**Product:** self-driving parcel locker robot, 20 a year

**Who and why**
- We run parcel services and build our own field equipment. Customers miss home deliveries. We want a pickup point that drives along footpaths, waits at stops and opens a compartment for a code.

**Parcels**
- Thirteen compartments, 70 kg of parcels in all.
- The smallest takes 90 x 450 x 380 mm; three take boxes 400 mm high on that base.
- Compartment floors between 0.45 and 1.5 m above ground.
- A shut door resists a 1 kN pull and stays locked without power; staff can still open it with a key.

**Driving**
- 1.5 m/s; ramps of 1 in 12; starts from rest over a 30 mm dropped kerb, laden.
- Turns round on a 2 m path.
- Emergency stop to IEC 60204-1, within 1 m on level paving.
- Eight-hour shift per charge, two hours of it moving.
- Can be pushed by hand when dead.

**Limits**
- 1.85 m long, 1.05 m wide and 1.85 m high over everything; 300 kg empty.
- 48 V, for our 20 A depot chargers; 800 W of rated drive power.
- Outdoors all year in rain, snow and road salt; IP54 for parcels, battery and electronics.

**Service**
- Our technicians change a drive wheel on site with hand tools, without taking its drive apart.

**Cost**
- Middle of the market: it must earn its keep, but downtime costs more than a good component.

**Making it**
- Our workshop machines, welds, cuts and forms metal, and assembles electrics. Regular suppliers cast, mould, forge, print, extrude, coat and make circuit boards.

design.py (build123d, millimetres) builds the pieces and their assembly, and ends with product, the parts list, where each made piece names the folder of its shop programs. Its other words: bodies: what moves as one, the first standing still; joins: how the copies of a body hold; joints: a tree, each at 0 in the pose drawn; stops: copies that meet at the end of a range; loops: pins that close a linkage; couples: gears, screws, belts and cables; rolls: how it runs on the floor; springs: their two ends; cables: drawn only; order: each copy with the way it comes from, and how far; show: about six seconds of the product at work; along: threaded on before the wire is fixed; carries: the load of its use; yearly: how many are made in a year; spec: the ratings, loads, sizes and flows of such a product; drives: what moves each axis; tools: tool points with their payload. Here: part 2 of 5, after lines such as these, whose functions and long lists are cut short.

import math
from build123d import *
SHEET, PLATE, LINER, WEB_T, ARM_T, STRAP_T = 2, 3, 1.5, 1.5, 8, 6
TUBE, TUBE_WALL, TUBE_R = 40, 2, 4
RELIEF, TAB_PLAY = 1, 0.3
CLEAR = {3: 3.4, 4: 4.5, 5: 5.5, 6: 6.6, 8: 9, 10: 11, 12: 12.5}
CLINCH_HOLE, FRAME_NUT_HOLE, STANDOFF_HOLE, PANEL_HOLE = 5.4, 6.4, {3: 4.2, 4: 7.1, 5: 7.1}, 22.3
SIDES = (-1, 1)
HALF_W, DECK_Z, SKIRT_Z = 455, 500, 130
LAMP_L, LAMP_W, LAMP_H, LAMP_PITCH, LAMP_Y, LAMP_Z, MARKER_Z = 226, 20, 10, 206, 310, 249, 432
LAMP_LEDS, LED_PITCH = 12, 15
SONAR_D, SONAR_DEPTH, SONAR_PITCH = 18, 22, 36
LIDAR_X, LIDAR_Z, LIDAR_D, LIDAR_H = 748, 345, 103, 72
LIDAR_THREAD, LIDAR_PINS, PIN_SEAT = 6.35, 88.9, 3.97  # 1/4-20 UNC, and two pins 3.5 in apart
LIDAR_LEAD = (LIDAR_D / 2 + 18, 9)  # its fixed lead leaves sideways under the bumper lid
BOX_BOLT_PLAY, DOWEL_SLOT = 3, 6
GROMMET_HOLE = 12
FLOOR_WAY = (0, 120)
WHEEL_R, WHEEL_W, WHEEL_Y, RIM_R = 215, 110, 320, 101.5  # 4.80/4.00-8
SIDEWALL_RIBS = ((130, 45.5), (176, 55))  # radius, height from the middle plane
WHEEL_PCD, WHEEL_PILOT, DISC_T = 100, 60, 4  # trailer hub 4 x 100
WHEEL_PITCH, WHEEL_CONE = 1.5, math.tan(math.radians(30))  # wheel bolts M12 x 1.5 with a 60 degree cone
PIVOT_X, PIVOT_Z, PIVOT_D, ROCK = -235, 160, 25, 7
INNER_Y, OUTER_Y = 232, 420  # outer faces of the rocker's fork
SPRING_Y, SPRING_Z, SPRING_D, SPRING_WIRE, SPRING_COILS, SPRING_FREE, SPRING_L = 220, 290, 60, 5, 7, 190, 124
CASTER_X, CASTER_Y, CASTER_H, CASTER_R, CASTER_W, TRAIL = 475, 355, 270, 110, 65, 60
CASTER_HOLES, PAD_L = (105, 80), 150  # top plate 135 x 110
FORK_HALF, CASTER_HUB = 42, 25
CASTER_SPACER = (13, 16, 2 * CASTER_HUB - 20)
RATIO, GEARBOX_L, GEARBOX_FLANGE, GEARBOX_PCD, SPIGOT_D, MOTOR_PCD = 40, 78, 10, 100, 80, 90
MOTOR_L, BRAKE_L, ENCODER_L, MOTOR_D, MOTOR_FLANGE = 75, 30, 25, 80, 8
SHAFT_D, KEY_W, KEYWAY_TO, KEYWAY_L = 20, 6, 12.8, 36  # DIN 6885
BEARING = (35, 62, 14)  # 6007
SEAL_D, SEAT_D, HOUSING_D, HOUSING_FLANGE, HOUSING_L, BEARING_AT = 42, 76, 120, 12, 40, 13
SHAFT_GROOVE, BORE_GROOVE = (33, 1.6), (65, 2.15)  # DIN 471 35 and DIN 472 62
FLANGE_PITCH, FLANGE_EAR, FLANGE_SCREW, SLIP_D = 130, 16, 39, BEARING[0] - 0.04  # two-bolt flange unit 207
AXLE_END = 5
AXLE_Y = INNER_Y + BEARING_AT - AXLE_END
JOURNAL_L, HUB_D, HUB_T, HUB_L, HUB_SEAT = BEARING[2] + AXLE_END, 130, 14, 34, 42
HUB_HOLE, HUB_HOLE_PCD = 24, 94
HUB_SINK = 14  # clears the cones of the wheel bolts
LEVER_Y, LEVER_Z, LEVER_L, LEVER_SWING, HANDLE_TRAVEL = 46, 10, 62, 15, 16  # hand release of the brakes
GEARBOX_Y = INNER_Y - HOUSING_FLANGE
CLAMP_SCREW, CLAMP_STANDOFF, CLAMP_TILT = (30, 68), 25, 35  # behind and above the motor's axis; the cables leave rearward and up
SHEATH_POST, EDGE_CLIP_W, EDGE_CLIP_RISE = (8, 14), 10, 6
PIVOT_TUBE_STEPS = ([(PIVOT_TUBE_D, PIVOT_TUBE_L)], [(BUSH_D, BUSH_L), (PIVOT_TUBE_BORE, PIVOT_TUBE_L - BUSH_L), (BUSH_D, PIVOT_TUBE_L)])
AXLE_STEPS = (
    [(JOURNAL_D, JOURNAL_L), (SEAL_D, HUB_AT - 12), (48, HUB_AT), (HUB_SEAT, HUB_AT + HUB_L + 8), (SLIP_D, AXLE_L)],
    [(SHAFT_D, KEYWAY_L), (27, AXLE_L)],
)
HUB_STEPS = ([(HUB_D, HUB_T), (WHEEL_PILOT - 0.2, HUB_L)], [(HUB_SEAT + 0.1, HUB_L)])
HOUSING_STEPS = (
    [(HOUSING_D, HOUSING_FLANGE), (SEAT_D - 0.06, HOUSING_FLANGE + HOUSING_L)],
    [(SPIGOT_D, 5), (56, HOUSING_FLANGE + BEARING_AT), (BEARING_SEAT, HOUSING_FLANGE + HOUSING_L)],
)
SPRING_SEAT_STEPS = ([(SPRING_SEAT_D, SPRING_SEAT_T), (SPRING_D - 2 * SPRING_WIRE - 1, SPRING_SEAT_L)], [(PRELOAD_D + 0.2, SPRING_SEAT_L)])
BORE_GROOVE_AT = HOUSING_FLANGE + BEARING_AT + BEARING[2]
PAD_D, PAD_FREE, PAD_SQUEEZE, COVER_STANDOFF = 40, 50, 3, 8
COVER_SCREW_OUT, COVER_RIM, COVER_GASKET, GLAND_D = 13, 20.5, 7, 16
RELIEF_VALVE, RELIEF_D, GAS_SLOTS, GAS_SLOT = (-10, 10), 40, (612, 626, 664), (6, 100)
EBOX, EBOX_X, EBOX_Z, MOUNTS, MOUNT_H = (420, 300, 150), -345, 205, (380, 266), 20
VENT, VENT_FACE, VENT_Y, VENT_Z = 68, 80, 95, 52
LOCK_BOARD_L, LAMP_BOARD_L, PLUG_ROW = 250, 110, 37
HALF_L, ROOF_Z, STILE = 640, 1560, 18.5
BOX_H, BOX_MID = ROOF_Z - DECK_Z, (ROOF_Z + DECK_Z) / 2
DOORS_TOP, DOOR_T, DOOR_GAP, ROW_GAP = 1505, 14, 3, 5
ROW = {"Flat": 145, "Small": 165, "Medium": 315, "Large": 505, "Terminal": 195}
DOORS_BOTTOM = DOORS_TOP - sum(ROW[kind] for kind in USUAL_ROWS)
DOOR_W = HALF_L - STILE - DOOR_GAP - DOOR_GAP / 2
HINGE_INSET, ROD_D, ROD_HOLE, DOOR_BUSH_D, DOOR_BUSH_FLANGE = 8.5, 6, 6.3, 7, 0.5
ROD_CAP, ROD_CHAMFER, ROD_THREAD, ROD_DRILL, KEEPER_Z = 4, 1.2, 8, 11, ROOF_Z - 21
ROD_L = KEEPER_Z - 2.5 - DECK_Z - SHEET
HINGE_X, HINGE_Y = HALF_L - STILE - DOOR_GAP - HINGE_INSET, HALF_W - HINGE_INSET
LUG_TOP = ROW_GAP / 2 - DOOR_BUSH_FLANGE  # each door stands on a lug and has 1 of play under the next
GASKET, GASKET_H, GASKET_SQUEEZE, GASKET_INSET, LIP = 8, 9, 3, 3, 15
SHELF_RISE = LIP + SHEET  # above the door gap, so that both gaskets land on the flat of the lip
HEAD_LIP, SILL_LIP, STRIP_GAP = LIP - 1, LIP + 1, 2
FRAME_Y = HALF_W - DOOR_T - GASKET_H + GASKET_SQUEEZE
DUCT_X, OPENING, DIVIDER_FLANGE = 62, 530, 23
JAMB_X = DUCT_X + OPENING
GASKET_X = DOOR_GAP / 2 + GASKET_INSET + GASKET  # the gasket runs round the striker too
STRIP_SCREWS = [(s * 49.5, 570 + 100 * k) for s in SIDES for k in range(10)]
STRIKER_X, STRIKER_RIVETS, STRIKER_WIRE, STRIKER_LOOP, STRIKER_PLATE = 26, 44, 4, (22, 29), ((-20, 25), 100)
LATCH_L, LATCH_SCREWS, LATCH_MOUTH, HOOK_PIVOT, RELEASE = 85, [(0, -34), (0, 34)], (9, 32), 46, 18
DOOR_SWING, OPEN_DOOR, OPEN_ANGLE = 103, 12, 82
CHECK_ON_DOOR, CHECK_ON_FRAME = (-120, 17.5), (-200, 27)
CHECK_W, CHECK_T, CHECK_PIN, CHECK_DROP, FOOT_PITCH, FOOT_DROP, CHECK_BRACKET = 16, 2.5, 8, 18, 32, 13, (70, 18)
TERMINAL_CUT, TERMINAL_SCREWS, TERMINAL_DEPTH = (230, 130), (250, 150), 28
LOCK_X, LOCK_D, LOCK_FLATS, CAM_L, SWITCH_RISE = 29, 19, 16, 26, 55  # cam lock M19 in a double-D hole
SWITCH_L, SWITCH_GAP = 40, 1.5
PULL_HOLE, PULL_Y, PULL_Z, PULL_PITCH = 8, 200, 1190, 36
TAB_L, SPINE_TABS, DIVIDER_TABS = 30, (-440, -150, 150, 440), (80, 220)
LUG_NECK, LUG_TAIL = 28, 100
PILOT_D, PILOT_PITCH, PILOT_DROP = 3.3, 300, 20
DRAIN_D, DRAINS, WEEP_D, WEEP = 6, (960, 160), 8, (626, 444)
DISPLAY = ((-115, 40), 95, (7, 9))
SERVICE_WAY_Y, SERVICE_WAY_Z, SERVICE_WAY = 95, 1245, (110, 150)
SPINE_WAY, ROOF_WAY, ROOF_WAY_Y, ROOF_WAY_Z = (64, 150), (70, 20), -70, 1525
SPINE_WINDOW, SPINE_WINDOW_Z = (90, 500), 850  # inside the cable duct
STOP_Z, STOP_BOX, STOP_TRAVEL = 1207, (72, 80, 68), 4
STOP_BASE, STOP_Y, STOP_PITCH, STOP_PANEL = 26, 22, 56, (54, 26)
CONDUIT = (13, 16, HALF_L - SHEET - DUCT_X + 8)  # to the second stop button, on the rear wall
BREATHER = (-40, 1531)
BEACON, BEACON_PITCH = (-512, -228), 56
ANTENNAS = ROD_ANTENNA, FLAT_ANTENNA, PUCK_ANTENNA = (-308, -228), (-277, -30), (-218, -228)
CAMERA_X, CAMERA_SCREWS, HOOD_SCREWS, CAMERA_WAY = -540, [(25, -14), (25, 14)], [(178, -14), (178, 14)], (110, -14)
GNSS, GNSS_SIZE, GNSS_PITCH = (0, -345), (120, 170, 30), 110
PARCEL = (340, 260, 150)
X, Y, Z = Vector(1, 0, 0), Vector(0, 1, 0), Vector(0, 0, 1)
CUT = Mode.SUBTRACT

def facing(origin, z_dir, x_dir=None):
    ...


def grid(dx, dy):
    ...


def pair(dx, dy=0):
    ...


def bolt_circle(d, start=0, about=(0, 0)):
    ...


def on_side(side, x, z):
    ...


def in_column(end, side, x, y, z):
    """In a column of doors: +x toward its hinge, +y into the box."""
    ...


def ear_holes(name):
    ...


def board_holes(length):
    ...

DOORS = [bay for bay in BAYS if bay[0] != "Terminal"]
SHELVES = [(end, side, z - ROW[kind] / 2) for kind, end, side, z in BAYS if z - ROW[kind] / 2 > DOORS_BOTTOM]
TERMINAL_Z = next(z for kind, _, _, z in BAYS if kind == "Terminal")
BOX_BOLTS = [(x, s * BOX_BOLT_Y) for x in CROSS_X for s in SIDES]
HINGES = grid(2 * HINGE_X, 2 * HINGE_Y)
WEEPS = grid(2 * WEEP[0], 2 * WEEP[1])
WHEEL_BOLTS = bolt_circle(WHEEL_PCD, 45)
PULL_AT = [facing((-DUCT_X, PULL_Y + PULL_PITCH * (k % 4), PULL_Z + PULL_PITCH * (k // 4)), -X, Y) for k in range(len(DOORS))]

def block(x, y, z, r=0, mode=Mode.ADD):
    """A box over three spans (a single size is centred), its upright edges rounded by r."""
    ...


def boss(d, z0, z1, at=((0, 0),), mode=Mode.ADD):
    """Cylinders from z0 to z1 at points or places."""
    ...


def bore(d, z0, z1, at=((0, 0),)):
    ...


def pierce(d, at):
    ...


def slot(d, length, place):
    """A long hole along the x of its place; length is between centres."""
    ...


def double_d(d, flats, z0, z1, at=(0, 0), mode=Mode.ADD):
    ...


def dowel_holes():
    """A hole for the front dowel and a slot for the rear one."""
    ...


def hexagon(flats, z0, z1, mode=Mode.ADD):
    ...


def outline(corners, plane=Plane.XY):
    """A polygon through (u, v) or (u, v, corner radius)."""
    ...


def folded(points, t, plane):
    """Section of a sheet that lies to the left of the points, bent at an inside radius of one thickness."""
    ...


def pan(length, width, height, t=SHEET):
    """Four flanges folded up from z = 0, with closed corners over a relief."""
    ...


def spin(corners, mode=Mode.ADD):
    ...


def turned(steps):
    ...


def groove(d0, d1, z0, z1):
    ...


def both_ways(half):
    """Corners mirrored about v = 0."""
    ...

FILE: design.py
def make_pad_rib():
    """It spans both arms, so that they take the caster's side moment in bending."""
    with BuildPart() as part:
        block((0, OUTER_Y - INNER_Y - 2 * ARM_T), (0, 40), ARM_T)
    return part.part


def make_pivot_tube():
    with BuildPart() as part:
        turned(PIVOT_TUBE_STEPS)
    return part.part


def spring_seat():
    with BuildPart() as part:
        turned(SPRING_SEAT_STEPS)
    return part.part


def make_spring_seat():
    return spring_seat()


def make_spring_cap():
    """It slides on its bolt; two nuts wind it down to set the preload."""
    return spring_seat()


def make_rocker_spring():
    return ring(SPRING_D - 2 * SPRING_WIRE, SPRING_D, SPRING_L)


def make_wheel_axle():
    with BuildPart() as part:
        turned(AXLE_STEPS)
        groove(SHAFT_GROOVE[0], SEAL_D, AXLE_END - SHAFT_GROOVE[1], AXLE_END)
        block((0, KEYWAY_TO), KEY_W, (0, KEYWAY_L), mode=CUT)
    return part.part


def make_hub_flange():
    with BuildPart() as part:
        turned(HUB_STEPS)
        with Locations((0, 0, HUB_T)), Locations(*WHEEL_BOLTS):
            CounterSinkHole(12 / 2, HUB_SINK / 2, HUB_T, 90)
        bore(HUB_HOLE, 0, HUB_T, bolt_circle(HUB_HOLE_PCD))
    return part.part


def make_bearing_housing():
    with BuildPart() as part:
        turned(HOUSING_STEPS)
        groove(SEAL_D, BORE_GROOVE[0], BORE_GROOVE_AT, BORE_GROOVE_AT + BORE_GROOVE[1])
        bore(CLEAR[8], 0, HOUSING_FLANGE, bolt_circle(GEARBOX_PCD))
    return part.part


def make_loop_bracket():
    """It straddles the motor under its two upper screws, and is low enough to pass the window of the chassis side."""
    half, top = MOTOR_D / 2, CLAMP_SCREW[1] + 10
    with BuildPart() as part:
        extrude(outline([(-half, 22, 3), (half, 22, 3), (half, top, 10), (20, top, 10), (-half, 44, 8)]), SHEET)
        pierce(MOTOR_D - 1, [(0, 0)])
        pierce(CLEAR[5], bolt_circle(MOTOR_PCD, 45)[:2])
        pierce(STANDOFF_HOLE[5], [CLAMP_SCREW])
    return part.part


def make_caster_spacer():
    return ring(*CASTER_SPACER)


# Locker box


SILL_H = DOORS_BOTTOM + LUG_TOP - DECK_Z
SHELF_L, SHELF_W, SHELF_H = HALF_L - SHEET - DUCT_X, FRAME_Y - SHEET / 2, SHELF_RISE + HEAD_LIP


def tab_slots():
    """In floor and roof, for the tabs of spine and dividers; they are welded shut."""
    with Locations(*[(x, 0) for x in SPINE_TABS]):
        Box(TAB_L + TAB_PLAY, SHEET + TAB_PLAY, 4 * SHEET, mode=CUT)
    with Locations(*[p for y in DIVIDER_TABS for p in grid(2 * DUCT_X - SHEET, 2 * y)]):
        Box(SHEET + TAB_PLAY, TAB_L + TAB_PLAY, 4 * SHEET, mode=CUT)


def make_floor():
    with BuildPart() as part:
        block(2 * (HALF_L - SHEET), 2 * (HALF_W - SHEET), (0, SHEET), r=SHEET + 0.5)
        pierce(10 + BOX_BOLT_PLAY, BOX_BOLTS)
        dowel_holes()
        tab_slots()
        pierce(PANEL_HOLE, [FLOOR_WAY])
        pierce(WEEP_D, WEEPS)
        pierce(DRAIN_D, [*grid(*DRAINS), (24, FLOOR_WAY[1])])
    return part.part


def notch_for_jambs(z):
    for end, side in grid(2, 2):
        block(
            (end * JAMB_X, end * HALF_L), (side * (FRAME_Y - SHEET), side * (FRAME_Y + SHEET + RELIEF)), (z - SHEET, z + 2 * LIP), mode=CUT
        )


def make_sill():
    section = [(HALF_W, 0), (HALF_W, SILL_H), (FRAME_Y, SILL_H), (FRAME_Y, DOORS_BOTTOM + SILL_LIP - DECK_Z)]
    with BuildPart() as part:
        extrude(folded(section, SHEET, Plane.YZ), HALF_L - STILE, both=True)
        notch_for_jambs(SILL_H)
        bore(ROD_HOLE, 0, SILL_H, HINGES)
    return part.part


def shelf_gaps(end, side):
    return [z for e, s, z in SHELVES if (e, s) == (end, side)]


def jamb(end, side):
    """The hinge lugs pass through its slots; a screw through its top keeps the rod down.
    Two folded dams shut the sill and the roof rail off from the wet hinge pocket, which drains through floor and deck."""
    section = [(-SHEET, 3 * SHEET - HALF_W), (-SHEET, SHEET - FRAME_Y), (JAMB_X - HALF_L, SHEET - FRAME_Y)]
    dam = [section[-1], *((JAMB_X - HALF_L - 2 * SHEET - RELIEF, SHEET - y) for y in (FRAME_Y, HALF_W))]
    back, front, ledge, rail = 2 * SHEET - FRAME_Y, SHEET - HALF_W, DECK_Z + SILL_H - SHEET, ROOF_Z - HEAD_RAIL + SHEET
    hollows = (
        [(back, DECK_Z + SHEET), (front, DECK_Z + SHEET), (front, ledge, SHEET), (back, ledge)],
        [(back, rail), (front, rail, SHEET), (front, ROOF_Z - SHEET, SHEET), (back, ROOF_Z - SHEET)],
    )
    keeper, *lugs = [
        (HINGE_X - HALF_L, -FRAME_Y, end * side * (BOX_MID - z))
        for z in (KEEPER_Z, *(gap + LUG_TOP - PLATE / 2 for gap in shelf_gaps(end, side)))
    ]
    with BuildPart() as part:
        extrude(folded(section, SHEET, Plane.XY), BOX_H / 2 - SHEET, both=True)
        for hollow in hollows:
            view = outline([(y, end * side * (BOX_MID - z), *r) for y, z, *r in hollow], Plane.YZ)
            fold = extrude(folded(dam, SHEET, Plane.XY), BOX_H / 2, both=True, mode=Mode.PRIVATE)
            add(fold & extrude(view, HALF_L, both=True, mode=Mode.PRIVATE))
        with Locations(*lugs):
            Box(LUG_NECK + TAB_PLAY, 4 * SHEET, PLATE + TAB_PLAY, mode=CUT)
        pierce(CLINCH_HOLE, [facing(keeper, Y)])
    return part.part


def make_jamb():
    return jamb(1, 1)


def make_service_jamb():
    return jamb(-1, 1)


def make_rear_left_jamb():
    return jamb(1, -1)


HEAD_RAIL = ROOF_Z - DOORS_TOP - LUG_TOP + PLATE
ROOF_SCREWS = [(BEACON[0] + x, BEACON[1]) for x, _ in pair(BEACON_PITCH)] + [(CAMERA_X + x, y) for x, y in CAMERA_SCREWS]
HOUSING_SCREWS = [(CAMERA_X + x, y) for x, y in HOOD_SCREWS] + [(GNSS[0], GNSS[1] + y) for _, y in pair(0, GNSS_PITCH)]
ROOF_WAYS = [BEACON, (CAMERA_X + CAMERA_WAY[0], CAMERA_WAY[1]), GNSS]


def make_roof():
    """On each side a rail, a return above the doors, and the lip for their gaskets."""
    half = [(HALF_W, 0), (HALF_W, HEAD_RAIL), (FRAME_Y, HEAD_RAIL), (FRAME_Y, ROOF_Z - DOORS_TOP + HEAD_LIP)]
    with BuildPart() as part:
        extrude(folded([(-y, z) for y, z in half[::-1]] + half, SHEET, Plane.YZ), HALF_L - STILE, both=True)
        notch_for_jambs(HEAD_RAIL)
        block(2 * (HALF_L - SHEET), 2 * (HALF_W - 2 * SHEET - RELIEF), (0, SHEET))
        for end in SIDES:
            block((end * (HALF_L - STILE + SHEET), end * (HALF_L - SHEET)), 2 * (HALF_W - SHEET), (0, SHEET), r=SHEET + 0.5)
        bore(ROD_HOLE, 0, BOX_H, HINGES)
        pierce(CLEAR[4], ROOF_SCREWS + HOUSING_SCREWS)
        pierce(CLEAR[12], ANTENNAS)
        pierce(GROMMET_HOLE, ROOF_WAYS)
        pierce(ROD_HOLE, [on_side(-1, BREATHER[0], ROOF_Z - BREATHER[1])])
        tab_slots()
        mirror(about=Plane.XY, mode=Mode.REPLACE)
    return part.part


def end_wall(stop_z=None):
    section = [(-STILE, -HALF_W), (0, -HALF_W), (0, 0)]
    with BuildPart() as part:
        extrude(folded(section, SHEET, Plane.XY), BOX_H / 2, both=True)
        if stop_z:
            button = facing((0, -STOP_Y, stop_z), X, Y)
            pierce(GROMMET_HOLE, [button])
            pierce(CLEAR[4], [button * Pos(*p) for p in pair(0, STOP_PITCH)])
    return part.part


def make_end_wall():
    return end_wall()


def make_stop_wall():
    return end_wall(STOP_Z - BOX_MID)


def make_rear_stop_wall():
    return end_wall(BOX_MID - STOP_Z)


def make_conduit():
    return ring(*CONDUIT)


def on_spine(x, z):
    """On the far face of the spine, looking into the service bay."""
    return facing((x, -SHEET / 2, z), Y, -X)


SPINE_BOARD = on_spine(-235, SERVICE_WAY_Z)
SPINE_UNITS = {"Router": on_spine(-460, 1280), "Locker controller": on_spine(-460, 1200)}
SPINE_POSTS = [
    p * Pos(*h) for name, p in SPINE_UNITS.items() for h in ear_holes(name)
] + [SPINE_BOARD * Pos(*h) for h in board_holes(LOCK_BOARD_L)]


def cable_way(size, place, r=8):
    with BuildSketch(Plane(place), mode=Mode.PRIVATE) as way:
        RectangleRounded(*size, r)
    extrude(way.sketch, 2 * SHEET, both=True, mode=CUT)


def make_spine():
    with BuildPart() as part:
        block(2 * (HALF_L - SHEET), SHEET, (DECK_Z + SHEET, ROOF_Z - SHEET))
        with Locations(*[(x, 0, BOX_MID) for x in SPINE_TABS]):
            Box(TAB_L, SHEET, BOX_H)
        pierce(STANDOFF_HOLE[3], SPINE_POSTS)
        pilots = sorted({(end * (DUCT_X + (SHELF_L + PILOT_PITCH) / 2), z + SHELF_RISE - PILOT_DROP) for end, _, z in SHELVES})
        pierce(PILOT_D, [on_spine(x, z) for x, z in pilots])
        pierce(2 * DRAIN_D, [on_spine(0, DECK_Z + SHEET)])
        cable_way(SPINE_WAY, on_spine(0, SERVICE_WAY_Z))
        cable_way(SPINE_WINDOW, on_spine(0, SPINE_WINDOW_Z), 20)
    return part.part


def divider(end, side, way=None, holes=None):
    """A wall of the cable duct between two columns; way: size, y and z of its cable opening."""
    inner, front = DUCT_X - DIVIDER_FLANGE, FRAME_Y - PLATE
    section = [(end * x, side * y) for x, y in ((inner, SHEET / 2), (DUCT_X, SHEET / 2), (DUCT_X, front), (inner, front))]
    with BuildPart() as part:
        extrude(folded(section[:: end * side], SHEET, Plane.XY.offset(DECK_Z + SHEET)), BOX_H - 2 * SHEET)
        with Locations(*[(end * (DUCT_X - SHEET / 2), side * y, BOX_MID) for y in DIVIDER_TABS]):
            Box(SHEET, TAB_L, BOX_H)
        pierce(CLINCH_HOLE, [facing((x, side * front, z), Y) for x, z in STRIP_SCREWS])
        pierce(PILOT_D, [
            facing((end * DUCT_X, side * (FRAME_Y - SHELF_W / 2) + y, z + SHELF_RISE - PILOT_DROP), X)
            for z in shelf_gaps(end, side) for y, _ in pair(PILOT_PITCH)
        ])
        if way:
            cable_way(way[0], facing((end * DUCT_X, way[1], way[2]), X, Y))
        if holes:
            pierce(*holes)
    return part.part


def make_right_divider():
    return divider(1, 1, holes=(CONDUIT[1] + TAB_PLAY, [facing((DUCT_X, STOP_Y, STOP_Z), X)]))


def make_service_divider():
    return divider(-1, 1, (SERVICE_WAY, SERVICE_WAY_Y, SERVICE_WAY_Z), (PULL_HOLE, PULL_AT))


def make_roof_cable_divider():
    return divider(-1, -1, (ROOF_WAY, ROOF_WAY_Y, ROOF_WAY_Z))


def make_left_divider():
    return divider(1, -1)


def shelf(hand):
    """Drawn upside down, its lip at +y. Its flanges make way for jamb and hinge lug, while its top runs on to jamb and wall.
    Three pilot holes pin it to divider and spine, and are then plug welded."""
    jamb_x, jamb_y, relief = OPENING - SHELF_L / 2, SHELF_W / 2 - SHEET, 2 * RELIEF
    tail = jamb_y - LUG_TAIL - 8
    with BuildPart() as part:
        pan(SHELF_L, SHELF_W, SHELF_H, LINER)
        block((hand * jamb_x, hand * SHELF_L), (tail, SHELF_W), (0, SHELF_H), mode=CUT)
        block((hand * jamb_x, hand * (SHELF_L / 2 - 2 * LINER - RELIEF)), (tail, jamb_y - relief), (0, LINER))
        block((hand * (jamb_x + relief), hand * SHELF_L / 2), (tail + relief, jamb_y), (0, LINER))
        pierce(PILOT_D, [facing((-hand * SHELF_L / 2, y, PILOT_DROP), X) for y, _ in pair(PILOT_PITCH)])
        pierce(PILOT_D, [facing((hand * PILOT_PITCH / 2, -SHELF_W / 2, PILOT_DROP), Y)])
    return part.part


def make_right_hand_shelf():
    return shelf(1)


def make_left_hand_shelf():
    return shelf(-1)


def check_bracket(lip, height):
    """About the pin of a door check. Welded behind the lip and under the ceiling of a locker, it closes a box section with them."""
    length, back = CHECK_BRACKET
    front = FRAME_Y - lip - HINGE_Y + CHECK_ON_FRAME[1]
    with BuildPart() as part:
        extrude(folded([(-front, 0), (back, 0), (back, height)], SHEET, Plane.YZ), length / 2, both=True)
        pierce(FRAME_NUT_HOLE, [(0, 0)])
    return part.part


def make_shelf_bracket():
    return check_bracket(LINER, HEAD_LIP + SHELF_RISE - LINER)


def make_roof_bracket():
    return check_bracket(SHEET, HEAD_LIP + ROOF_Z - SHEET - DOORS_TOP)


def make_hinge_lug():
    """Its nose passes through the jamb; its tail is a gusset to the wall, under a shelf. A rod aligns a column's lugs for welding."""
    root, wall, edge = HINGE_Y - FRAME_Y, HALF_L - SHEET - HINGE_X, JAMB_X + RELIEF - HINGE_X
    back, neck = root + SHEET, LUG_NECK / 2
    nose = [(-neck, back), (-neck, root), (-8, -7, 4), (8, -7, 4), (neck, root), (neck, back)]
    with BuildPart() as part:
        extrude(outline([*nose, (wall, back), (wall, back + LUG_TAIL), (wall - 10, back + LUG_TAIL), (edge, back + 6), (edge, back)]), -PLATE)
        pierce(ROD_HOLE, [(0, 0)])
    return part.part


def make_hinge_rod():
    """Chamfered to find the bushes; an M3 screw in its top draws it out."""
    with BuildPart() as part:
        boss(ROD_D, 0, ROD_L)
        chamfer(part.edges().filter_by(GeomType.CIRCLE), ROD_CHAMFER)
        bore(3, ROD_L - ROD_THREAD, ROD_L)
        bore(2.5, ROD_L - ROD_DRILL, ROD_L)
    return part.part


def latch_place(end, side, z):
    """Behind the lock strip: +y into the box, +x toward its middle."""
    return in_column(end, side, STRIKER_X, FRAME_Y - PLATE, z) * Rot(0, 180, 0)


STRIP_Z = (DOORS_BOTTOM + SILL_LIP + STRIP_GAP, DOORS_TOP - HEAD_LIP - STRIP_GAP)
SWITCH_AT = facing((-STRIKER_X, FRAME_Y, TERMINAL_Z + SWITCH_RISE), Y, X)


def lock_strip(side):
    """The holes for the latch screws are wide, so that each latch is set to its striker."""
    with BuildPart() as part:
        block(2 * DUCT_X, (side * FRAME_Y, side * (FRAME_Y - PLATE)), STRIP_Z)
        pierce(CLEAR[4], [facing((x, side * FRAME_Y, z), Y) for x, z in STRIP_SCREWS])
        latches = [latch_place(end, s, z) for _, end, s, z in DOORS if s == side]
        pierce(CLEAR[5], [p * facing((x, 0, z), Y) for p in latches for x, z in LATCH_SCREWS])
        with Locations(*latches):
            Box(LATCH_MOUTH[0], 4 * SHEET, LATCH_MOUTH[1], mode=CUT)
        if side > 0:
            cable_way((LOCK_FLATS + 4, 2 * CAM_L + 6), facing((-LOCK_X, FRAME_Y, TERMINAL_Z), Y, X), 3)
            pierce(CLEAR[12], [SWITCH_AT])
    return part.part


def make_left_lock_strip():
    return lock_strip(-1)


def make_right_lock_strip():
    return lock_strip(1)


# Doors lie on their outer face, the hinge toward +x
DOOR_HINGE = DOOR_W / 2 - HINGE_INSET
DOOR_STRIKER = DOOR_HINGE - HINGE_X + STRIKER_X
DOOR_LOCK = (DOOR_HINGE - HINGE_X + LOCK_X, 0)


def door_pan(kind):
    with BuildPart() as part:
        pan(DOOR_W, ROW[kind] - ROW_GAP, DOOR_T)
        bore(DOOR_BUSH_D, -ROW[kind], ROW[kind], [facing((DOOR_HINGE, 0, HINGE_INSET), Y)])
        if kind == "Terminal":
            block(*TERMINAL_CUT, (0, SHEET), r=4, mode=CUT)
            pierce(CLEAR[4], grid(*TERMINAL_SCREWS))
            double_d(LOCK_D + 0.3, LOCK_FLATS + 0.3, 0, SHEET, DOOR_LOCK, CUT)
    return part.part


def door_liner(kind):
    """A flat sheet, turned over for a door of the other hand."""
    with BuildPart() as part:
        block(DOOR_W - 2 * SHEET, ROW[kind] - ROW_GAP - 2 * SHEET, (-LINER, 0), r=1)
        if kind == "Terminal":
            block(TERMINAL_SCREWS[0] + 16, TERMINAL_SCREWS[1] + 16, (-LINER, 0), r=8, mode=CUT)
            pierce(31, [DOOR_LOCK])
        else:
            pierce(4.1, [(DOOR_STRIKER, y) for _, y in pair(0, STRIKER_RIVETS)])
        pierce(CLEAR[4], [(DOOR_HINGE + CHECK_ON_DOOR[0] + x, CHECK_DROP + FOOT_DROP - ROW[kind] / 2) for x, _ in pair(FOOT_PITCH)])
    return part.part


def make_striker_plate():
    """Inside the door: it leads the pull of the striker into the door's edge."""
    with BuildPart() as part:
        block(*STRIKER_PLATE, (-PLATE, 0), r=4)
        pierce(4.1, pair(0, STRIKER_RIVETS))
    return part.part


def make_check_plate():
    """Inside the door: it leads the pull of the check into the door's top edge."""
    with BuildPart() as part:
        block(70, (-12, CHECK_DROP + FOOT_DROP - ROW_GAP / 2 - SHEET - 1), (-PLATE, 0), r=4)
        pierce(CLINCH_HOLE, pair(FOOT_PITCH))
    return part.part


def make_flat_door():
    return door_pan("Flat")


def make_small_door():
    return door_pan("Small")


def make_medium_door():
    return door_pan("Medium")


def make_large_door():
    return door_pan("Large")


def make_terminal_panel():
    return door_pan("Terminal")


def make_flat_liner():
    return door_liner("Flat")


def make_small_liner():
    return door_liner("Small")


def make_medium_liner():
    return door_liner("Medium")


def make_large_liner():
    return door_liner("Large")


def make_terminal_liner():
    return door_liner("Terminal")


def vault(width, height, x0, x1, mode=Mode.ADD):
    """Half an elliptic cylinder along x, lying on z = 0."""
    with BuildSketch(Plane.YZ.offset(x0), mode=Mode.PRIVATE) as section:
        Ellipse(width / 2, height)
        Rectangle(2 * width, 2 * height, align=(Align.CENTER, Align.MAX), mode=CUT)
    extrude(section.sketch, x1 - x0, dir=X, mode=mode)


def make_camera_hood():
    arm = [(18, 20), (42, 90, 62), (196, 90, 40), (196, 0), (160, 0), (160, 52, 8), (62, 52, 12), (52, 20)]
    with BuildPart() as part:
        extrude(outline(arm, Plane.XZ), 23, both=True)
        fillet([e for face in part.faces().filter_by(Plane.XZ) for e in face.edges() if e.center().Z > 21], 9)
        vault(72, 48, 0, 38)
        vault(62, 37, 38, 165)
        vault(54, 32, 0, 150, CUT)
        bore(7, -1.5, 5, [facing((14, s * 35, 11), Y * s) for s in SIDES])
        bore(5, -1.5, 5, [facing((x, s * 23, z), Y * s) for x, z in ((46, 58), (84, 74)) for s in SIDES])
        bore(7, -1.5, 5, [facing((x, s * 27.5, 17), (0, 2 * s, 1)) for x in (46, 140) for s in SIDES])
        bore(3.3, 0, 14, HOOD_SCREWS)
    return part.part

def make_antenna_housing():
    length, width, height = GNSS_SIZE
    with BuildPart() as part:
        for z, inset in ((0, 16), (height - 9, 10)):
            with BuildSketch(Plane.XY.offset(z)):
                RectangleRounded(length - inset, width - inset, 4)
        loft()
        block(length, width, (height - 9, height), r=4)
        chamfer(part.edges().group_by(Axis.Z)[-1], 1.5)
        block(length - 24, width - 24, (0, height - 4), r=3, mode=CUT)
        boss(11, 0, height - 4, pair(0, GNSS_PITCH))
        bore(3.3, 0, 14, pair(0, GNSS_PITCH))
        bore(CLEAR[12], 0, height)
    return part.part


# Standard parts

CAP_HEAD = {3: (5.5, 2.5), 4: (7, 3), 5: (8.5, 4), 6: (10, 5), LIDAR_THREAD: (9.5, 4.8), 8: (13, 6), 10: (16, 8)}  # ISO 4762: head, key
BUTTON_HEAD = {3: (5.7, 2), 4: (7.6, 2.5), 5: (9.5, 3), 6: (10.5, 4), 10: (17.5, 6)}  # ISO 7380: head, key
FLATS = {10: 16, 12: 18, 16: 24}


def ring(inside, outside, length):
    with BuildPart() as part:
        boss(outside, 0, length)
        bore(inside, 0, length)
    return part.part


def flanged(inside, outside, length, flange, thickness):
    """A bush, clinch nut or rivet nut: its flange on z = 0, its shank below."""
    with BuildPart() as part:
        boss(outside, -length, 0)
        boss(flange, 0, thickness)
        bore(inside, -length, thickness)
    return part.part


def bush(inside, outside, length, flange, thickness, lead_in):
    with BuildPart() as part:
        add(flanged(inside, outside, length, flange, thickness))
        chamfer(part.edges().filter_by(GeomType.CIRCLE).group_by(SortBy.RADIUS)[0], lead_in)
    return part.part


def cap_screw(d, length):
    with BuildPart() as part:
        boss(d, -length, 0)
        boss(CAP_HEAD[d][0], 0, d)
        hexagon(CAP_HEAD[d][1], 0.45 * d, d, CUT)
    return part.part


def button_screw(d, length):
    r, h = BUTTON_HEAD[d][0] / 2, 0.55 * d
    with BuildPart() as part:
        spin([(0, -length), (d / 2, -length), (d / 2, 0), (r, 0), (r, 0.15 * h), (0.9 * r, 0.4 * h), (0.45 * r, h), (0, h)])
        hexagon(BUTTON_HEAD[d][1], 0.35 * h, h, CUT)
    return part.part


def tapping_screw(length):
    with BuildPart() as part:
        spin([(0, -length), (0.4, -length), (2.1, 3.4 - length), (2.1, 0), (4, 0), (4, 2), (2.6, 3.5), (0, 3.5)])
        block(4, 1, (1.6, 3.5), mode=CUT)
        block(1, 4, (1.6, 3.5), mode=CUT)
    return part.part


def hex_bolt(d, length):
    with BuildPart() as part:
        boss(d, -length, 0)
        hexagon(FLATS[d], 0, {10: 6.4, 12: 7.5, 16: 10}[d])
    return part.part


def wheel_cone(height):
    return [(6, 0), (6 + height * WHEEL_CONE, height), (0, height)]


def make_wheel_bolt():
    """Its cone begins at z = 0, the face of the hub."""
    with BuildPart() as part:
        spin([(0, -16), (6, -16), *wheel_cone(9)])
        hexagon(17, 9, 20)
    return part.part


def circlip(inside, outside, thickness):
    with BuildPart() as part:
        add(ring(inside, outside, thickness))
        block((0, outside), 8, (0, thickness), mode=CUT)
    return part.part


def nut(d, flats, height, collar=0):
    with BuildPart() as part:
        hexagon(flats, 0, height)
        if collar:
            boss(flats - 2, height, height + collar)
        bore(d, 0, height + collar)
    return part.part


def make_set_screw():
    with BuildPart() as part:
        spin([(0, -8), (3.4, -8), (4, -7.4), (4, 0), (0, 0)])
        hexagon(4, -3, 0, CUT)
    return part.part


def dowel(d, length):
    with BuildPart() as part:
        boss(d, 0, length)
        chamfer(part.edges().filter_by(GeomType.CIRCLE), d / 10)
    return part.part


def make_striker_rivet():
    grip = SHEET + LINER + PLATE
    with BuildPart() as part:
        spin([(0, 2.4), (2, 1.8), (3.5, 0), (2, 0), (2, -grip), (3.5, -grip), (2, -grip - 1.8), (0, -grip - 2.4)])
    return part.part


def make_key():
    with BuildPart() as part:
        block(KEY_W, KEY_W, (0, 25))
    return part.part


def make_collar():
    with BuildPart() as part:
        add(ring(PIVOT_D, 40, 16))
        bore(8, 0, 25, [facing((0, 0, 8), X)])
    return part.part


def make_rod_cap():
    with BuildPart() as part:
        spin([(0, -ROD_CAP), (ROD_HOLE / 2 - 0.4, -ROD_CAP), (ROD_HOLE / 2 + 0.15, -SHEET),
                (ROD_HOLE / 2 + 0.15, 0), (4, 0), (3.5, 0.8), (0, 0.8)])
    return part.part


def make_tube_plug():
    inside = TUBE - 2 * TUBE_WALL + 0.06
    with BuildPart() as part:
        block(TUBE, TUBE, (0, 3), r=TUBE_R)
        block(inside, inside, (-10, 0), r=TUBE_R - TUBE_WALL)
        block(inside - 4, inside - 4, (-10, 0), mode=CUT)
    return part.part


def grommet(t):
    r = GROMMET_HOLE / 2
    with BuildPart() as part:
        spin([(3.5, 3.5), (7.5, 3.5), (7.5, t / 2), (r, t / 2), (r, -t / 2), (r + 0.6, -t / 2), (r - 0.8, -3.5), (3.5, -3.5)])
    return part.part


def edging(size, t=SHEET, r=8):
    """A rubber edge round an opening in a sheet."""
    with BuildPart() as part:
        block(*size, t, r=r)
        for s in SIDES:
            block(size[0] + 4, size[1] + 4, (s * t / 2, s * (t / 2 + 2)), r=r + 2)
        block(size[0] - 6, size[1] - 6, 10, r=r - 3, mode=CUT)
    return part.part


def make_rubber_mount():
    with BuildPart() as part:
        boss(25, 0, MOUNT_H)
        boss(6, -10, 0)
        bore(6, MOUNT_H - 10, MOUNT_H)
    return part.part


def make_battery_pad():
    with BuildPart() as part:
        boss(PAD_D, 0, PAD_FREE)
        bore(8, 0, 10)
    return part.part


def make_cable_gland():
    with BuildPart() as part:
        hexagon(19, 0, 3.5)
        spin([(0, -8), (GLAND_D / 2, -8), (GLAND_D / 2, 0), (7.6, 3.5), (7.6, 5.5), (10.6, 5.5), (10.6, 19), (7.6, 25), (0, 25)])
        bore(7, -8, 25)
    return part.part


def make_relief_valve():
    """Its membrane breathes, and bursts if a cell vents; its hood opens toward -y."""
    with BuildPart() as part:
        boss(RELIEF_D, -10, 0)
        hexagon(46, 0, 5)
        boss(RELIEF_D + 6, 5, 22)
        bore(RELIEF_D - 8, -10, 3)
        bore(RELIEF_D - 8, 4, 20)
        block(RELIEF_D - 10, (-RELIEF_D, 0), (6, 20), mode=CUT)
    return part.part


def vent(depth):
    """A louvred filter frame on z = 0; two barbs hold it in its square hole."""
    half = VENT / 2
    with BuildPart() as part:
        block(VENT_FACE, VENT_FACE, (0, 8), r=4)
        block(VENT - 0.6, VENT - 0.6, (-depth, 0), r=3)
        for s in SIDES:
            extrude(
                outline([(s * (half - 1), -SHEET - 0.1), (s * (half + 0.6), -SHEET - 0.1), (s * (half - 1), -9)], Plane.XZ), 8, both=True
            )
            block((s * (half - 3.5), s * (half - 1.8)), 50, (-depth, 0), mode=CUT)
        with Locations((0, 0, 8)), GridLocations(0, 9, 1, 7):
            Box(VENT - 6, 5, 10, mode=CUT)
        bore(VENT - 12, -depth, 4 - depth)
    return part.part


# Bought running gear


def make_drive_tyre():
    half, r = WHEEL_W / 2, WHEEL_R
    tread = [(r - 9, 36), (r - 5, 27), (r - 10, 26), (r - 10, 23), (r - 4, 22), (r - 1, 11), (r - 7, 10), (r - 7, 7), (r, 6)]
    with BuildPart() as part:
        spin(both_ways([(RIM_R, 32), (RIM_R + 14, 32), (r - 66, half + 4, 40), (r - 20, half - 5, 22), *tread]))
        spin(both_ways([(RIM_R, 24), (RIM_R + 16, 24), (r - 64, half - 6, 30), (r - 20, half - 20, 20)]), CUT)
        with Locations(*[(0, 0, s * (half - 5)) for s in SIDES]), PolarLocations(r - 14, 48):
            Box(20, 3, 16, mode=CUT)
        for s in SIDES:
            for radius, z in SIDEWALL_RIBS:
                spin([(radius - 1.5, s * (z - 4)), (radius + 1.5, s * (z - 4)), (radius + 1, s * z), (radius - 1, s * z)])
    return part.part


def make_drive_rim():
    with BuildPart() as part:
        spin(both_ways([(RIM_R - 3, 35), (RIM_R + 13, 35), (RIM_R + 13, 32), (RIM_R, 32)]))
        boss(2 * RIM_R - 4, 0, DISC_T)
        boss(28, 0, DISC_T + 3, WHEEL_BOLTS)
        pierce(WHEEL_PILOT, [(0, 0)])
        pierce(14, WHEEL_BOLTS)
        seat = revolve(outline([(0, 0), *wheel_cone(9)], Plane.XZ), Axis.Z, mode=Mode.PRIVATE)
        with Locations(*WHEEL_BOLTS):
            add(seat, mode=CUT)
        pierce(16, bolt_circle(166) + bolt_circle(166, 45))
    return part.part


def make_flange_bearing():
    """Its foot on z = 0."""
    with BuildPart() as part:
        extrude(outline([(-92, 0, 14), (0, -54, 46), (92, 0, 14), (0, 54, 46)]), FLANGE_EAR)
        boss(88, 0, 33)
        bore(47.1, 0, 33)
        bore(56.1, 10.9, 27.1)
        bore(14, 0, FLANGE_EAR, pair(FLANGE_PITCH))
    return part.part


FLANGE_SET_SCREW = facing((0, 0, FLANGE_SCREW), X)


def make_flange_bearing_ring():
    with BuildPart() as part:
        boss(47, 1.5, 44.5)
        boss(56, 11, 27)
        bore(BEARING[0], 0, 45)
        bore(8, 0, 25, [FLANGE_SET_SCREW])
    return part.part


def make_gearbox():
    """Its output face on z = 0, its body below."""
    with BuildPart() as part:
        boss(HOUSING_D - 4, -GEARBOX_FLANGE, 0)
        boss(MOTOR_D, -GEARBOX_L, 0)
        boss(SPIGOT_D - 0.04, 0, 3)
        block(MOTOR_D + 2, MOTOR_D + 2, (-GEARBOX_L, 12 - GEARBOX_L), r=8)
        bore(CLEAR[8], -GEARBOX_FLANGE, 0, bolt_circle(GEARBOX_PCD))
        bore(5, -GEARBOX_L, 12 - GEARBOX_L, bolt_circle(MOTOR_PCD, 45))
        bore(25.1, -16, 3)
        bore(64, -46, -16)
        bore(30.1, -GEARBOX_L, -46)
        bore(70, -GEARBOX_L, 4 - GEARBOX_L)
    return part.part


KEY_AT = AXLE_Y - GEARBOX_Y + 4


def make_planet_carrier():
    with BuildPart() as part:
        boss(60, -45.9, -16.1)
        boss(25, -17, 6)
        boss(SHAFT_D - 0.02, 6, KEY_AT + 28)
        bore(13, -46, -24)
        block((SHAFT_D / 2 - 3.5, SHAFT_D), KEY_W, (KEY_AT, KEY_AT + 25), mode=CUT)
    return part.part


def make_sun_shaft():
    with BuildPart() as part:
        boss(30, 6 - GEARBOX_L, -46)
        boss(12, -46, -25)
        bore(14, -GEARBOX_L, 28 - GEARBOX_L)
        block((0, 9.3), 5, (-GEARBOX_L, 28 - GEARBOX_L), mode=CUT)
    return part.part


SOCKET_R = MOTOR_D / 2 + 12
SOCKETS = {"power": -40, "brake": -MOTOR_L - BRAKE_L / 2, "encoder": -MOTOR_L - BRAKE_L - ENCODER_L / 2}
SHEATH_WAY = facing((LEVER_L, 0, LEVER_Z), Y, X)


def make_motor_stator():
    """Its flange face on z = 0, its power socket toward +x."""
    with BuildPart() as part:
        boss(MOTOR_D - 2, -MOTOR_L, 0)
        block(MOTOR_D, MOTOR_D, (-MOTOR_FLANGE, 0), r=8)
        boss(69.96, 0, 3)
        boss(20, 0, SOCKET_R, [facing((0, 0, SOCKETS["power"]), X)])
        bore(CLEAR[5], -MOTOR_FLANGE, 0, bolt_circle(MOTOR_PCD, 45))
        bore(43, 10 - MOTOR_L, -12)
        bore(14.1, -MOTOR_L, 3)
    return part.part


def make_motor_rotor():
    """Shaft with key, magnets, brake disc and code disc."""
    with BuildPart() as part:
        boss(14, SOCKETS["encoder"] - 4, 27)
        block((0, 9), 5, (8, 26))
        boss(42, 10.1 - MOTOR_L, -12.1)
        boss(56, SOCKETS["brake"] - 2, SOCKETS["brake"] + 2)
        boss(40, SOCKETS["encoder"] - 0.5, SOCKETS["encoder"] + 0.5)
    return part.part


def make_brake():
    """With a fork for its release lever and a post for the elbow of the lever's cable."""
    with BuildPart() as part:
        boss(MOTOR_D - 4, -BRAKE_L / 2, BRAKE_L / 2)
        boss(12, 0, SOCKET_R, [facing((0, 0, 0), X)])
        for z in ((LEVER_Z - 5, LEVER_Z - 2.05), (LEVER_Z + 2.05, LEVER_Z + 5)):
            block(16, (34, LEVER_Y + 7), z)
        boss(5, LEVER_Z - 5, LEVER_Z + 5, [(0, LEVER_Y)])
        block((30, LEVER_L + 6), SHEATH_POST, (LEVER_Z - 5, LEVER_Z + 5))
        bore(CLEAR[5], *SHEATH_POST, [SHEATH_WAY])
        bore(58, -2.2, 2.2)
        bore(16, -BRAKE_L, BRAKE_L)
    return part.part


def make_brake_lever():
    with BuildPart() as part:
        block((-5, LEVER_L + 5), 10, 4, r=4)
        pierce(5.1, [(0, 0)])
    return part.part


def make_encoder():
    with BuildPart() as part:
        boss(60, -ENCODER_L / 2, ENCODER_L / 2)
        boss(14, 0, SOCKET_R, [facing((0, 0, 0), X)])
        bore(46, -7, ENCODER_L)
    return part.part


def make_caster_plate():
    with BuildPart() as part:
        block(135, 110, (-4, 0), r=10)
        spin([(0, -4), (36, -4), (44, -10, 3), (44, -18.9), (10, -18.9), (10, -24.1), (18, -24.1), (18, -29), (0, -29)])
        bore(CLEAR[10], -4, 0, grid(*CASTER_HOLES))
    return part.part


def make_caster_fork():
    axle = CASTER_R - CASTER_H
    side = [
        (-FORK_HALF - 1, -19), (-FORK_HALF - 1, -32), (14, -52, 45),
        (TRAIL - 15, axle - 19, 14), (TRAIL + 22, axle - 19, 14), (TRAIL + 2, -19, 12)
    ]
    with BuildPart() as part:
        block((-FORK_HALF, 160), 2 * FORK_HALF, (axle - 30, -19), r=FORK_HALF - 1)
        block((4 - FORK_HALF, 170), 2 * FORK_HALF - 8, (axle - 30, -24), r=FORK_HALF - 5, mode=CUT)
        extrude(outline(side, Plane.XZ), FORK_HALF + 1, both=True, mode=Mode.INTERSECT)
        eyes = [facing((TRAIL, 0, axle), Y * s) for s in SIDES]
        boss(18, CASTER_HUB, FORK_HALF - 1, eyes)
        bore(12.2, 0, FORK_HALF, eyes)
        bore(20.1, -30, 0)
    return part.part


def make_caster_tyre():
    half, r = CASTER_W / 2, CASTER_R
    ribs = [(r - 8, 26), (r - 8.5, 23.5), (r - 5, 22.5), (r - 4, 20), (r - 6, 18.5), (r - 2.5, 17), (r, 6)]
    with BuildPart() as part:
        spin(both_ways([(52, 22), (60, 22), (76, half + 1.5, 18), (r - 14, half - 2), *ribs]))
    return part.part


def make_caster_rim():
    with BuildPart() as part:
        spin(both_ways([(14, CASTER_HUB - 10), (15.99, CASTER_HUB - 10), (15.99, CASTER_HUB), (21, CASTER_HUB),
                (24, 8, 4), (45, 8, 4), (49, 25), (59, 25), (59, 22), (52, 22)]))
    return part.part


# Bought locker hardware


def make_latch():
    """Its flange on y = 0, its mouth on the y axis."""
    with BuildPart() as part:
        block((-12, 24), (0, LATCH_L), 18)
        block((-12, 24), (0, 4), 82)
        block(LATCH_MOUTH[0], (0, 25), LATCH_MOUTH[1], mode=CUT)
        block((-7, 22.5), (4, HOOK_PIVOT + 10), 5.2, mode=CUT)
        boss(5, -3, 3, [(0, HOOK_PIVOT)])
        bore(4, 0, 4, [facing((x, 0, z), Y) for x, z in LATCH_SCREWS])
    return part.part


def make_latch_hook():
    """Its ramp, 40 degrees to the closing way, spans the whole mouth: a few newtons on the door turn it aside."""
    face = STRIKER_LOOP[1] - STRIKER_WIRE / 2 - (GASKET_H - GASKET_SQUEEZE) - PLATE - HOOK_PIVOT - 0.1
    nose = [(5, face), (-4, face), (-4, face - 1.4), (6, face - 13.4), (9, face - 13.4)]
    with BuildPart() as part:
        extrude(outline([(-5, 6, 3), (-5, -8), (5, -16), *nose, (11, -36), (11, 6, 3)]), 2.5, both=True)
        pierce(5.1, [(0, 0)])
    return part.part


def make_striker():
    half, height = STRIKER_LOOP[0] / 2, STRIKER_LOOP[1]
    with BuildPart() as part:
        with BuildLine(Plane.YZ, mode=Mode.PRIVATE) as loop:
            FilletPolyline((-half, 1), (-half, height), (half, height), (half, 1), radius=STRIKER_WIRE)
        with BuildSketch(Plane.XY.offset(1)):
            with Locations((0, -half)):
                Circle(STRIKER_WIRE / 2)
        sweep(path=loop.line)
        block(14, 56, (0, SHEET), r=3)
        pierce(4.1, pair(0, STRIKER_RIVETS))
    return part.part


def check_span(angle):
    """From pin to pin of a door check, with its door open so far."""
    return (Vector(CHECK_ON_DOOR).rotate(Axis.Z, angle) - Vector(CHECK_ON_FRAME)).length


FOOT_Y = DOOR_T - HINGE_INSET - CHECK_ON_DOOR[1]
FOOT_FACE = facing((0, FOOT_Y, -FOOT_DROP), Y, -X)


def make_check_foot():
    """The pieces of a door check stand about their pins, with the top of the arm on z = 0."""
    under = -CHECK_T - 0.1
    with BuildPart() as part:
        section = folded([(CHECK_W / 2, under), (FOOT_Y, under), (FOOT_Y, -FOOT_DROP - 8)], SHEET, Plane.YZ)
        extrude(section, FOOT_PITCH / 2 + 8, both=True)
        boss(6, under, 0.1)
        boss(10, 0.1, 1.6)
        bore(CLEAR[4], -1, SHEET + 1, [FOOT_FACE * Pos(*p) for p in pair(FOOT_PITCH)])
    return part.part


def make_check_arm():
    near, far = check_span(0) - 4, check_span(DOOR_SWING) - 0.1
    with BuildPart() as part:
        block((-CHECK_W / 2, far + 12), CHECK_W, (-CHECK_T, 0), r=CHECK_W / 2 - 0.5)
        pierce(6.1, [(0, 0)])
        slot(CHECK_PIN + 0.2, far - near, Pos((near + far) / 2, 0))
    return part.part


def make_check_shoe():
    """Its sprung pads grip the arm."""
    rise = CHECK_DROP - HEAD_LIP
    with BuildPart() as part:
        boss(CHECK_W + 2, -CHECK_T - SHEET, rise)
        groove(CHECK_PIN, 2 * CHECK_W, -CHECK_T, 0)
        bore(5.3, -CHECK_T - SHEET, rise)
    return part.part


CAM_Z, CAM_T = FRAME_Y - PLATE - HALF_W, 3


def make_panel_lock():
    """Its head on z = 0."""
    with BuildPart() as part:
        spin([(0, 0), (11.5, 0), (10, 3.5), (0, 3.5)])
        double_d(LOCK_D, LOCK_FLATS, CAM_Z + 0.1, 0)
        bore(12.1, CAM_Z, 3.5)
        bore(14.1, 1.4, 3.5)
    return part.part


def make_lock_plug():
    with BuildPart() as part:
        boss(14, 1.5, 3.5)
        boss(12, CAM_Z, 1.5)
        block(7, 7, (CAM_Z - CAM_T + 0.3, CAM_Z))
        block(1.5, 8, (-6, 3.5), mode=CUT)
        bore(5, CAM_Z - CAM_T, CAM_Z + 7)
    return part.part


def make_lock_cam():
    with BuildPart() as part:
        block((-CAM_L, LOCK_FLATS / 2), LOCK_FLATS, (-CAM_T, 0), r=7)
        block(7.1, 7.1, (-CAM_T, 0), mode=CUT)
    return part.part


def make_door_switch():
    with BuildPart() as part:
        boss(12, -SWITCH_L, 0)
    return part.part


def make_release_pull():
    """The knob and the split snap-in ferrule of a release cable; the knob's stroke is left out"""
    r = PULL_HOLE / 2 - 0.1
    with BuildPart() as part:
        spin([
            (0, -14), (r - 0.6, -14), (r + 0.5, -SHEET - 0.1), (r, -SHEET - 0.1), (r, 0),
            (7, 0), (7, 3), (3, 3), (3, 11), (9, 13), (9, 17, 2), (0, 17),
        ])
        bore(5, -14, 0)
        block(1.6, PULL_HOLE + 2, (-14, 0), mode=CUT)
    return part.part


def gasket(width, height, thickness):
    with BuildPart() as part:
        block(width + 2 * GASKET, height + 2 * GASKET, (0, thickness))
        block(width, height, (0, thickness), mode=CUT)
    return part.part


def make_strip_seal():
    with BuildPart() as part:
        block(2 * DUCT_X, PLATE, (0, STRIP_GAP + 0.8))
    return part.part


def door_gasket(kind):
    return gasket(JAMB_X - GASKET_X, ROW[kind] - ROW_GAP - 2 * (GASKET_INSET + GASKET), GASKET)


def make_terminal():
    with BuildPart() as part:
        block(TERMINAL_SCREWS[0] + 16, TERMINAL_SCREWS[1] + 16, (0, 9), r=8)
        block(TERMINAL_CUT[0] - 1, TERMINAL_CUT[1] - 1, (-TERMINAL_DEPTH, 0), r=4)
        block(*DISPLAY, r=2, mode=CUT)
        with Locations((85, 0, 9)), GridLocations(21, 24, 3, 4):
            Box(16, 18, 3)
        bore(4, 0, 7.5, grid(*TERMINAL_SCREWS))
    return part.part


def make_display():
    with BuildPart() as part:
        block(*DISPLAY, r=2)
    return part.part


def make_parcel():
    with BuildPart() as part:
        block(PARCEL[0], PARCEL[1], (0, PARCEL[2]), r=2)
    return part.part


# Bought sensors, lamps and electrics


def make_lidar():
    r = LIDAR_D / 2
    with BuildPart() as part:
        spin([(0, 0), (r, 0), (r, 19), (r - 5, 19), (r - 5, 57), (r, 57), (r, LIDAR_H, 3), (0, LIDAR_H)])
        boss(10, 0, LIDAR_LEAD[0], [facing((0, 0, LIDAR_LEAD[1]), Y)])
        bore(4.1, 0, 5.6, pair(0, LIDAR_PINS))
        bore(LIDAR_THREAD, 0, 7.2)
    return part.part


def make_sonar():
    with BuildPart() as part:
        block(SONAR_PITCH + 8, 22, (-SHEET - 7, -SHEET), r=8)
        boss(SONAR_D, -SONAR_DEPTH, 1.5)
        bore(SONAR_D - 4, 0.5, 1.5)
        bore(3, -SHEET - 7, 0, pair(SONAR_PITCH))
    return part.part


def make_lamp():
    with BuildPart() as part:
        block(LAMP_PITCH - 14, LAMP_W - 2, (0, LAMP_H), r=5)
        fillet(part.edges().group_by(Axis.Z)[-1], 4)
        block(LAMP_L, LAMP_W, (0, 5), r=9)
        with Locations((0, 0, LAMP_H)), GridLocations(LED_PITCH, 0, LAMP_LEDS, 1):
            Cone(4.5, 2.5, 2)
        boss(7.5, -8, 0)
        pierce(CLEAR[4], pair(LAMP_PITCH))
    return part.part


def make_beacon_base():
    with BuildPart() as part:
        spin([(0, -8), (5.5, -8), (5.5, 0), (42, 0), (42, 8), (53, 24, 25), (53, 54), (0, 54)])
        bore(4, 0, 10, pair(BEACON_PITCH))
    return part.part


def make_beacon_lens():
    with BuildPart() as part:
        spin([(50, 0), (53, 0), (53, 51, 12), (0, 53), (0, 50), (50, 48, 9)])
    return part.part


def make_camera():
    with BuildPart() as part:
        Sphere(1, arc_size1=0, arc_size3=180, rotation=(0, 0, 90), align=None)
        scale(by=(48, 33, 45))
        vault(53, 31.5, 0, 70)
        bore(4, 0, 10, CAMERA_SCREWS)
    return part.part


def make_rod_antenna():
    with BuildPart() as part:
        spin([(0, -14), (6, -14), (6, 0), (9, 0), (9, 8), (4.5, 14), (4.5, 38), (6.5, 42), (6.5, 100, 5), (0, 100)])
    return part.part


def make_flat_antenna():
    with BuildPart() as part:
        block(120, 80, (0, 20), r=8)
        fillet(part.edges().group_by(Axis.Z)[-1], 3)
        boss(12, -14, 0)
    return part.part


def make_satellite_antenna():
    with BuildPart() as part:
        block(22, 22, (0, 5), r=2)
        block(28, 28, (5, 11), r=2)
        boss(12, -14, 0)
    return part.part


def puck(d):
    with BuildPart() as part:
        spin([(0, -14), (6, -14), (6, 0), (d / 2, 0), (d / 2, 11, 3), (0, 11)])
    return part.part


def make_stop_base():
    with BuildPart() as part:
        block(*STOP_BOX[:2], (0, STOP_BASE), r=5)
        boss(11, -8, 0, [(STOP_Y, 0)])
        bore(4, 0, 10, [(STOP_Y, y) for _, y in pair(0, STOP_PITCH)])
    return part.part


def make_stop_box():
    width, height, depth = STOP_BOX
    with BuildPart() as part:
        block(width, height, (STOP_BASE, depth), r=5)
        chamfer(part.edges().group_by(Axis.Z)[-1], 1.5)
        boss(29, depth, depth + 12)
        screws = grid(width - 13, height - 13)
        bore(7, depth - 4, depth, screws)
        boss(5.5, depth - 4, depth - 2, screws)
        with Locations(*[(x, y, depth - 2) for x, y in screws]):
            Box(6, 1, 2, mode=CUT)
        with Locations(*[(x, 0, (STOP_BASE + depth) / 2) for x, _ in pair(width)]):
            Box(1, *STOP_PANEL, mode=CUT)
        bore(16.1, depth - 4, depth + 12)
        bore(20.2, depth - 7 - STOP_TRAVEL, depth - 4)
    return part.part


def make_stop_button():
    with BuildPart() as part:
        spin([(0, -7), (10, -7), (10, -4), (8, -4), (8, 17), (14, 17), (14, 20), (15, 20), (19, 43, 3), (0, 45)])
    return part.part


def panel_device(head_d, head_h, depth):
    """Head on z = 0, M22 barrel behind the panel."""
    boss(head_d, 0, head_h)
    boss(22, -16, 0)
    boss(20, -depth, -16)


DEVICE_DEPTH = 48


def make_isolator():
    with BuildPart() as part:
        panel_device(50, 6, DEVICE_DEPTH)
        block(44, 12, (6, 20), r=4)
    return part.part


def make_charge_socket():
    with BuildPart() as part:
        panel_device(38, 12, DEVICE_DEPTH)
        block(10, (15, 26), (8, 12), r=2)
    return part.part


def make_reset_button():
    with BuildPart() as part:
        panel_device(29, 6, DEVICE_DEPTH)
        boss(21, 6, 8)
    return part.part


def make_handle_guide():
    with BuildPart() as part:
        panel_device(32, 6, DEVICE_DEPTH)
        bore(10.1, -DEVICE_DEPTH, 6)
        bore(14.2, -44, HANDLE_TRAVEL - 40)
    return part.part


def make_release_handle():
    with BuildPart() as part:
        boss(10, -DEVICE_DEPTH, 14)
        boss(14, -44, -40)
        block(56, 16, (12, 20), r=6)
        block(8, 1.5, (14, 20), mode=CUT)
    return part.part
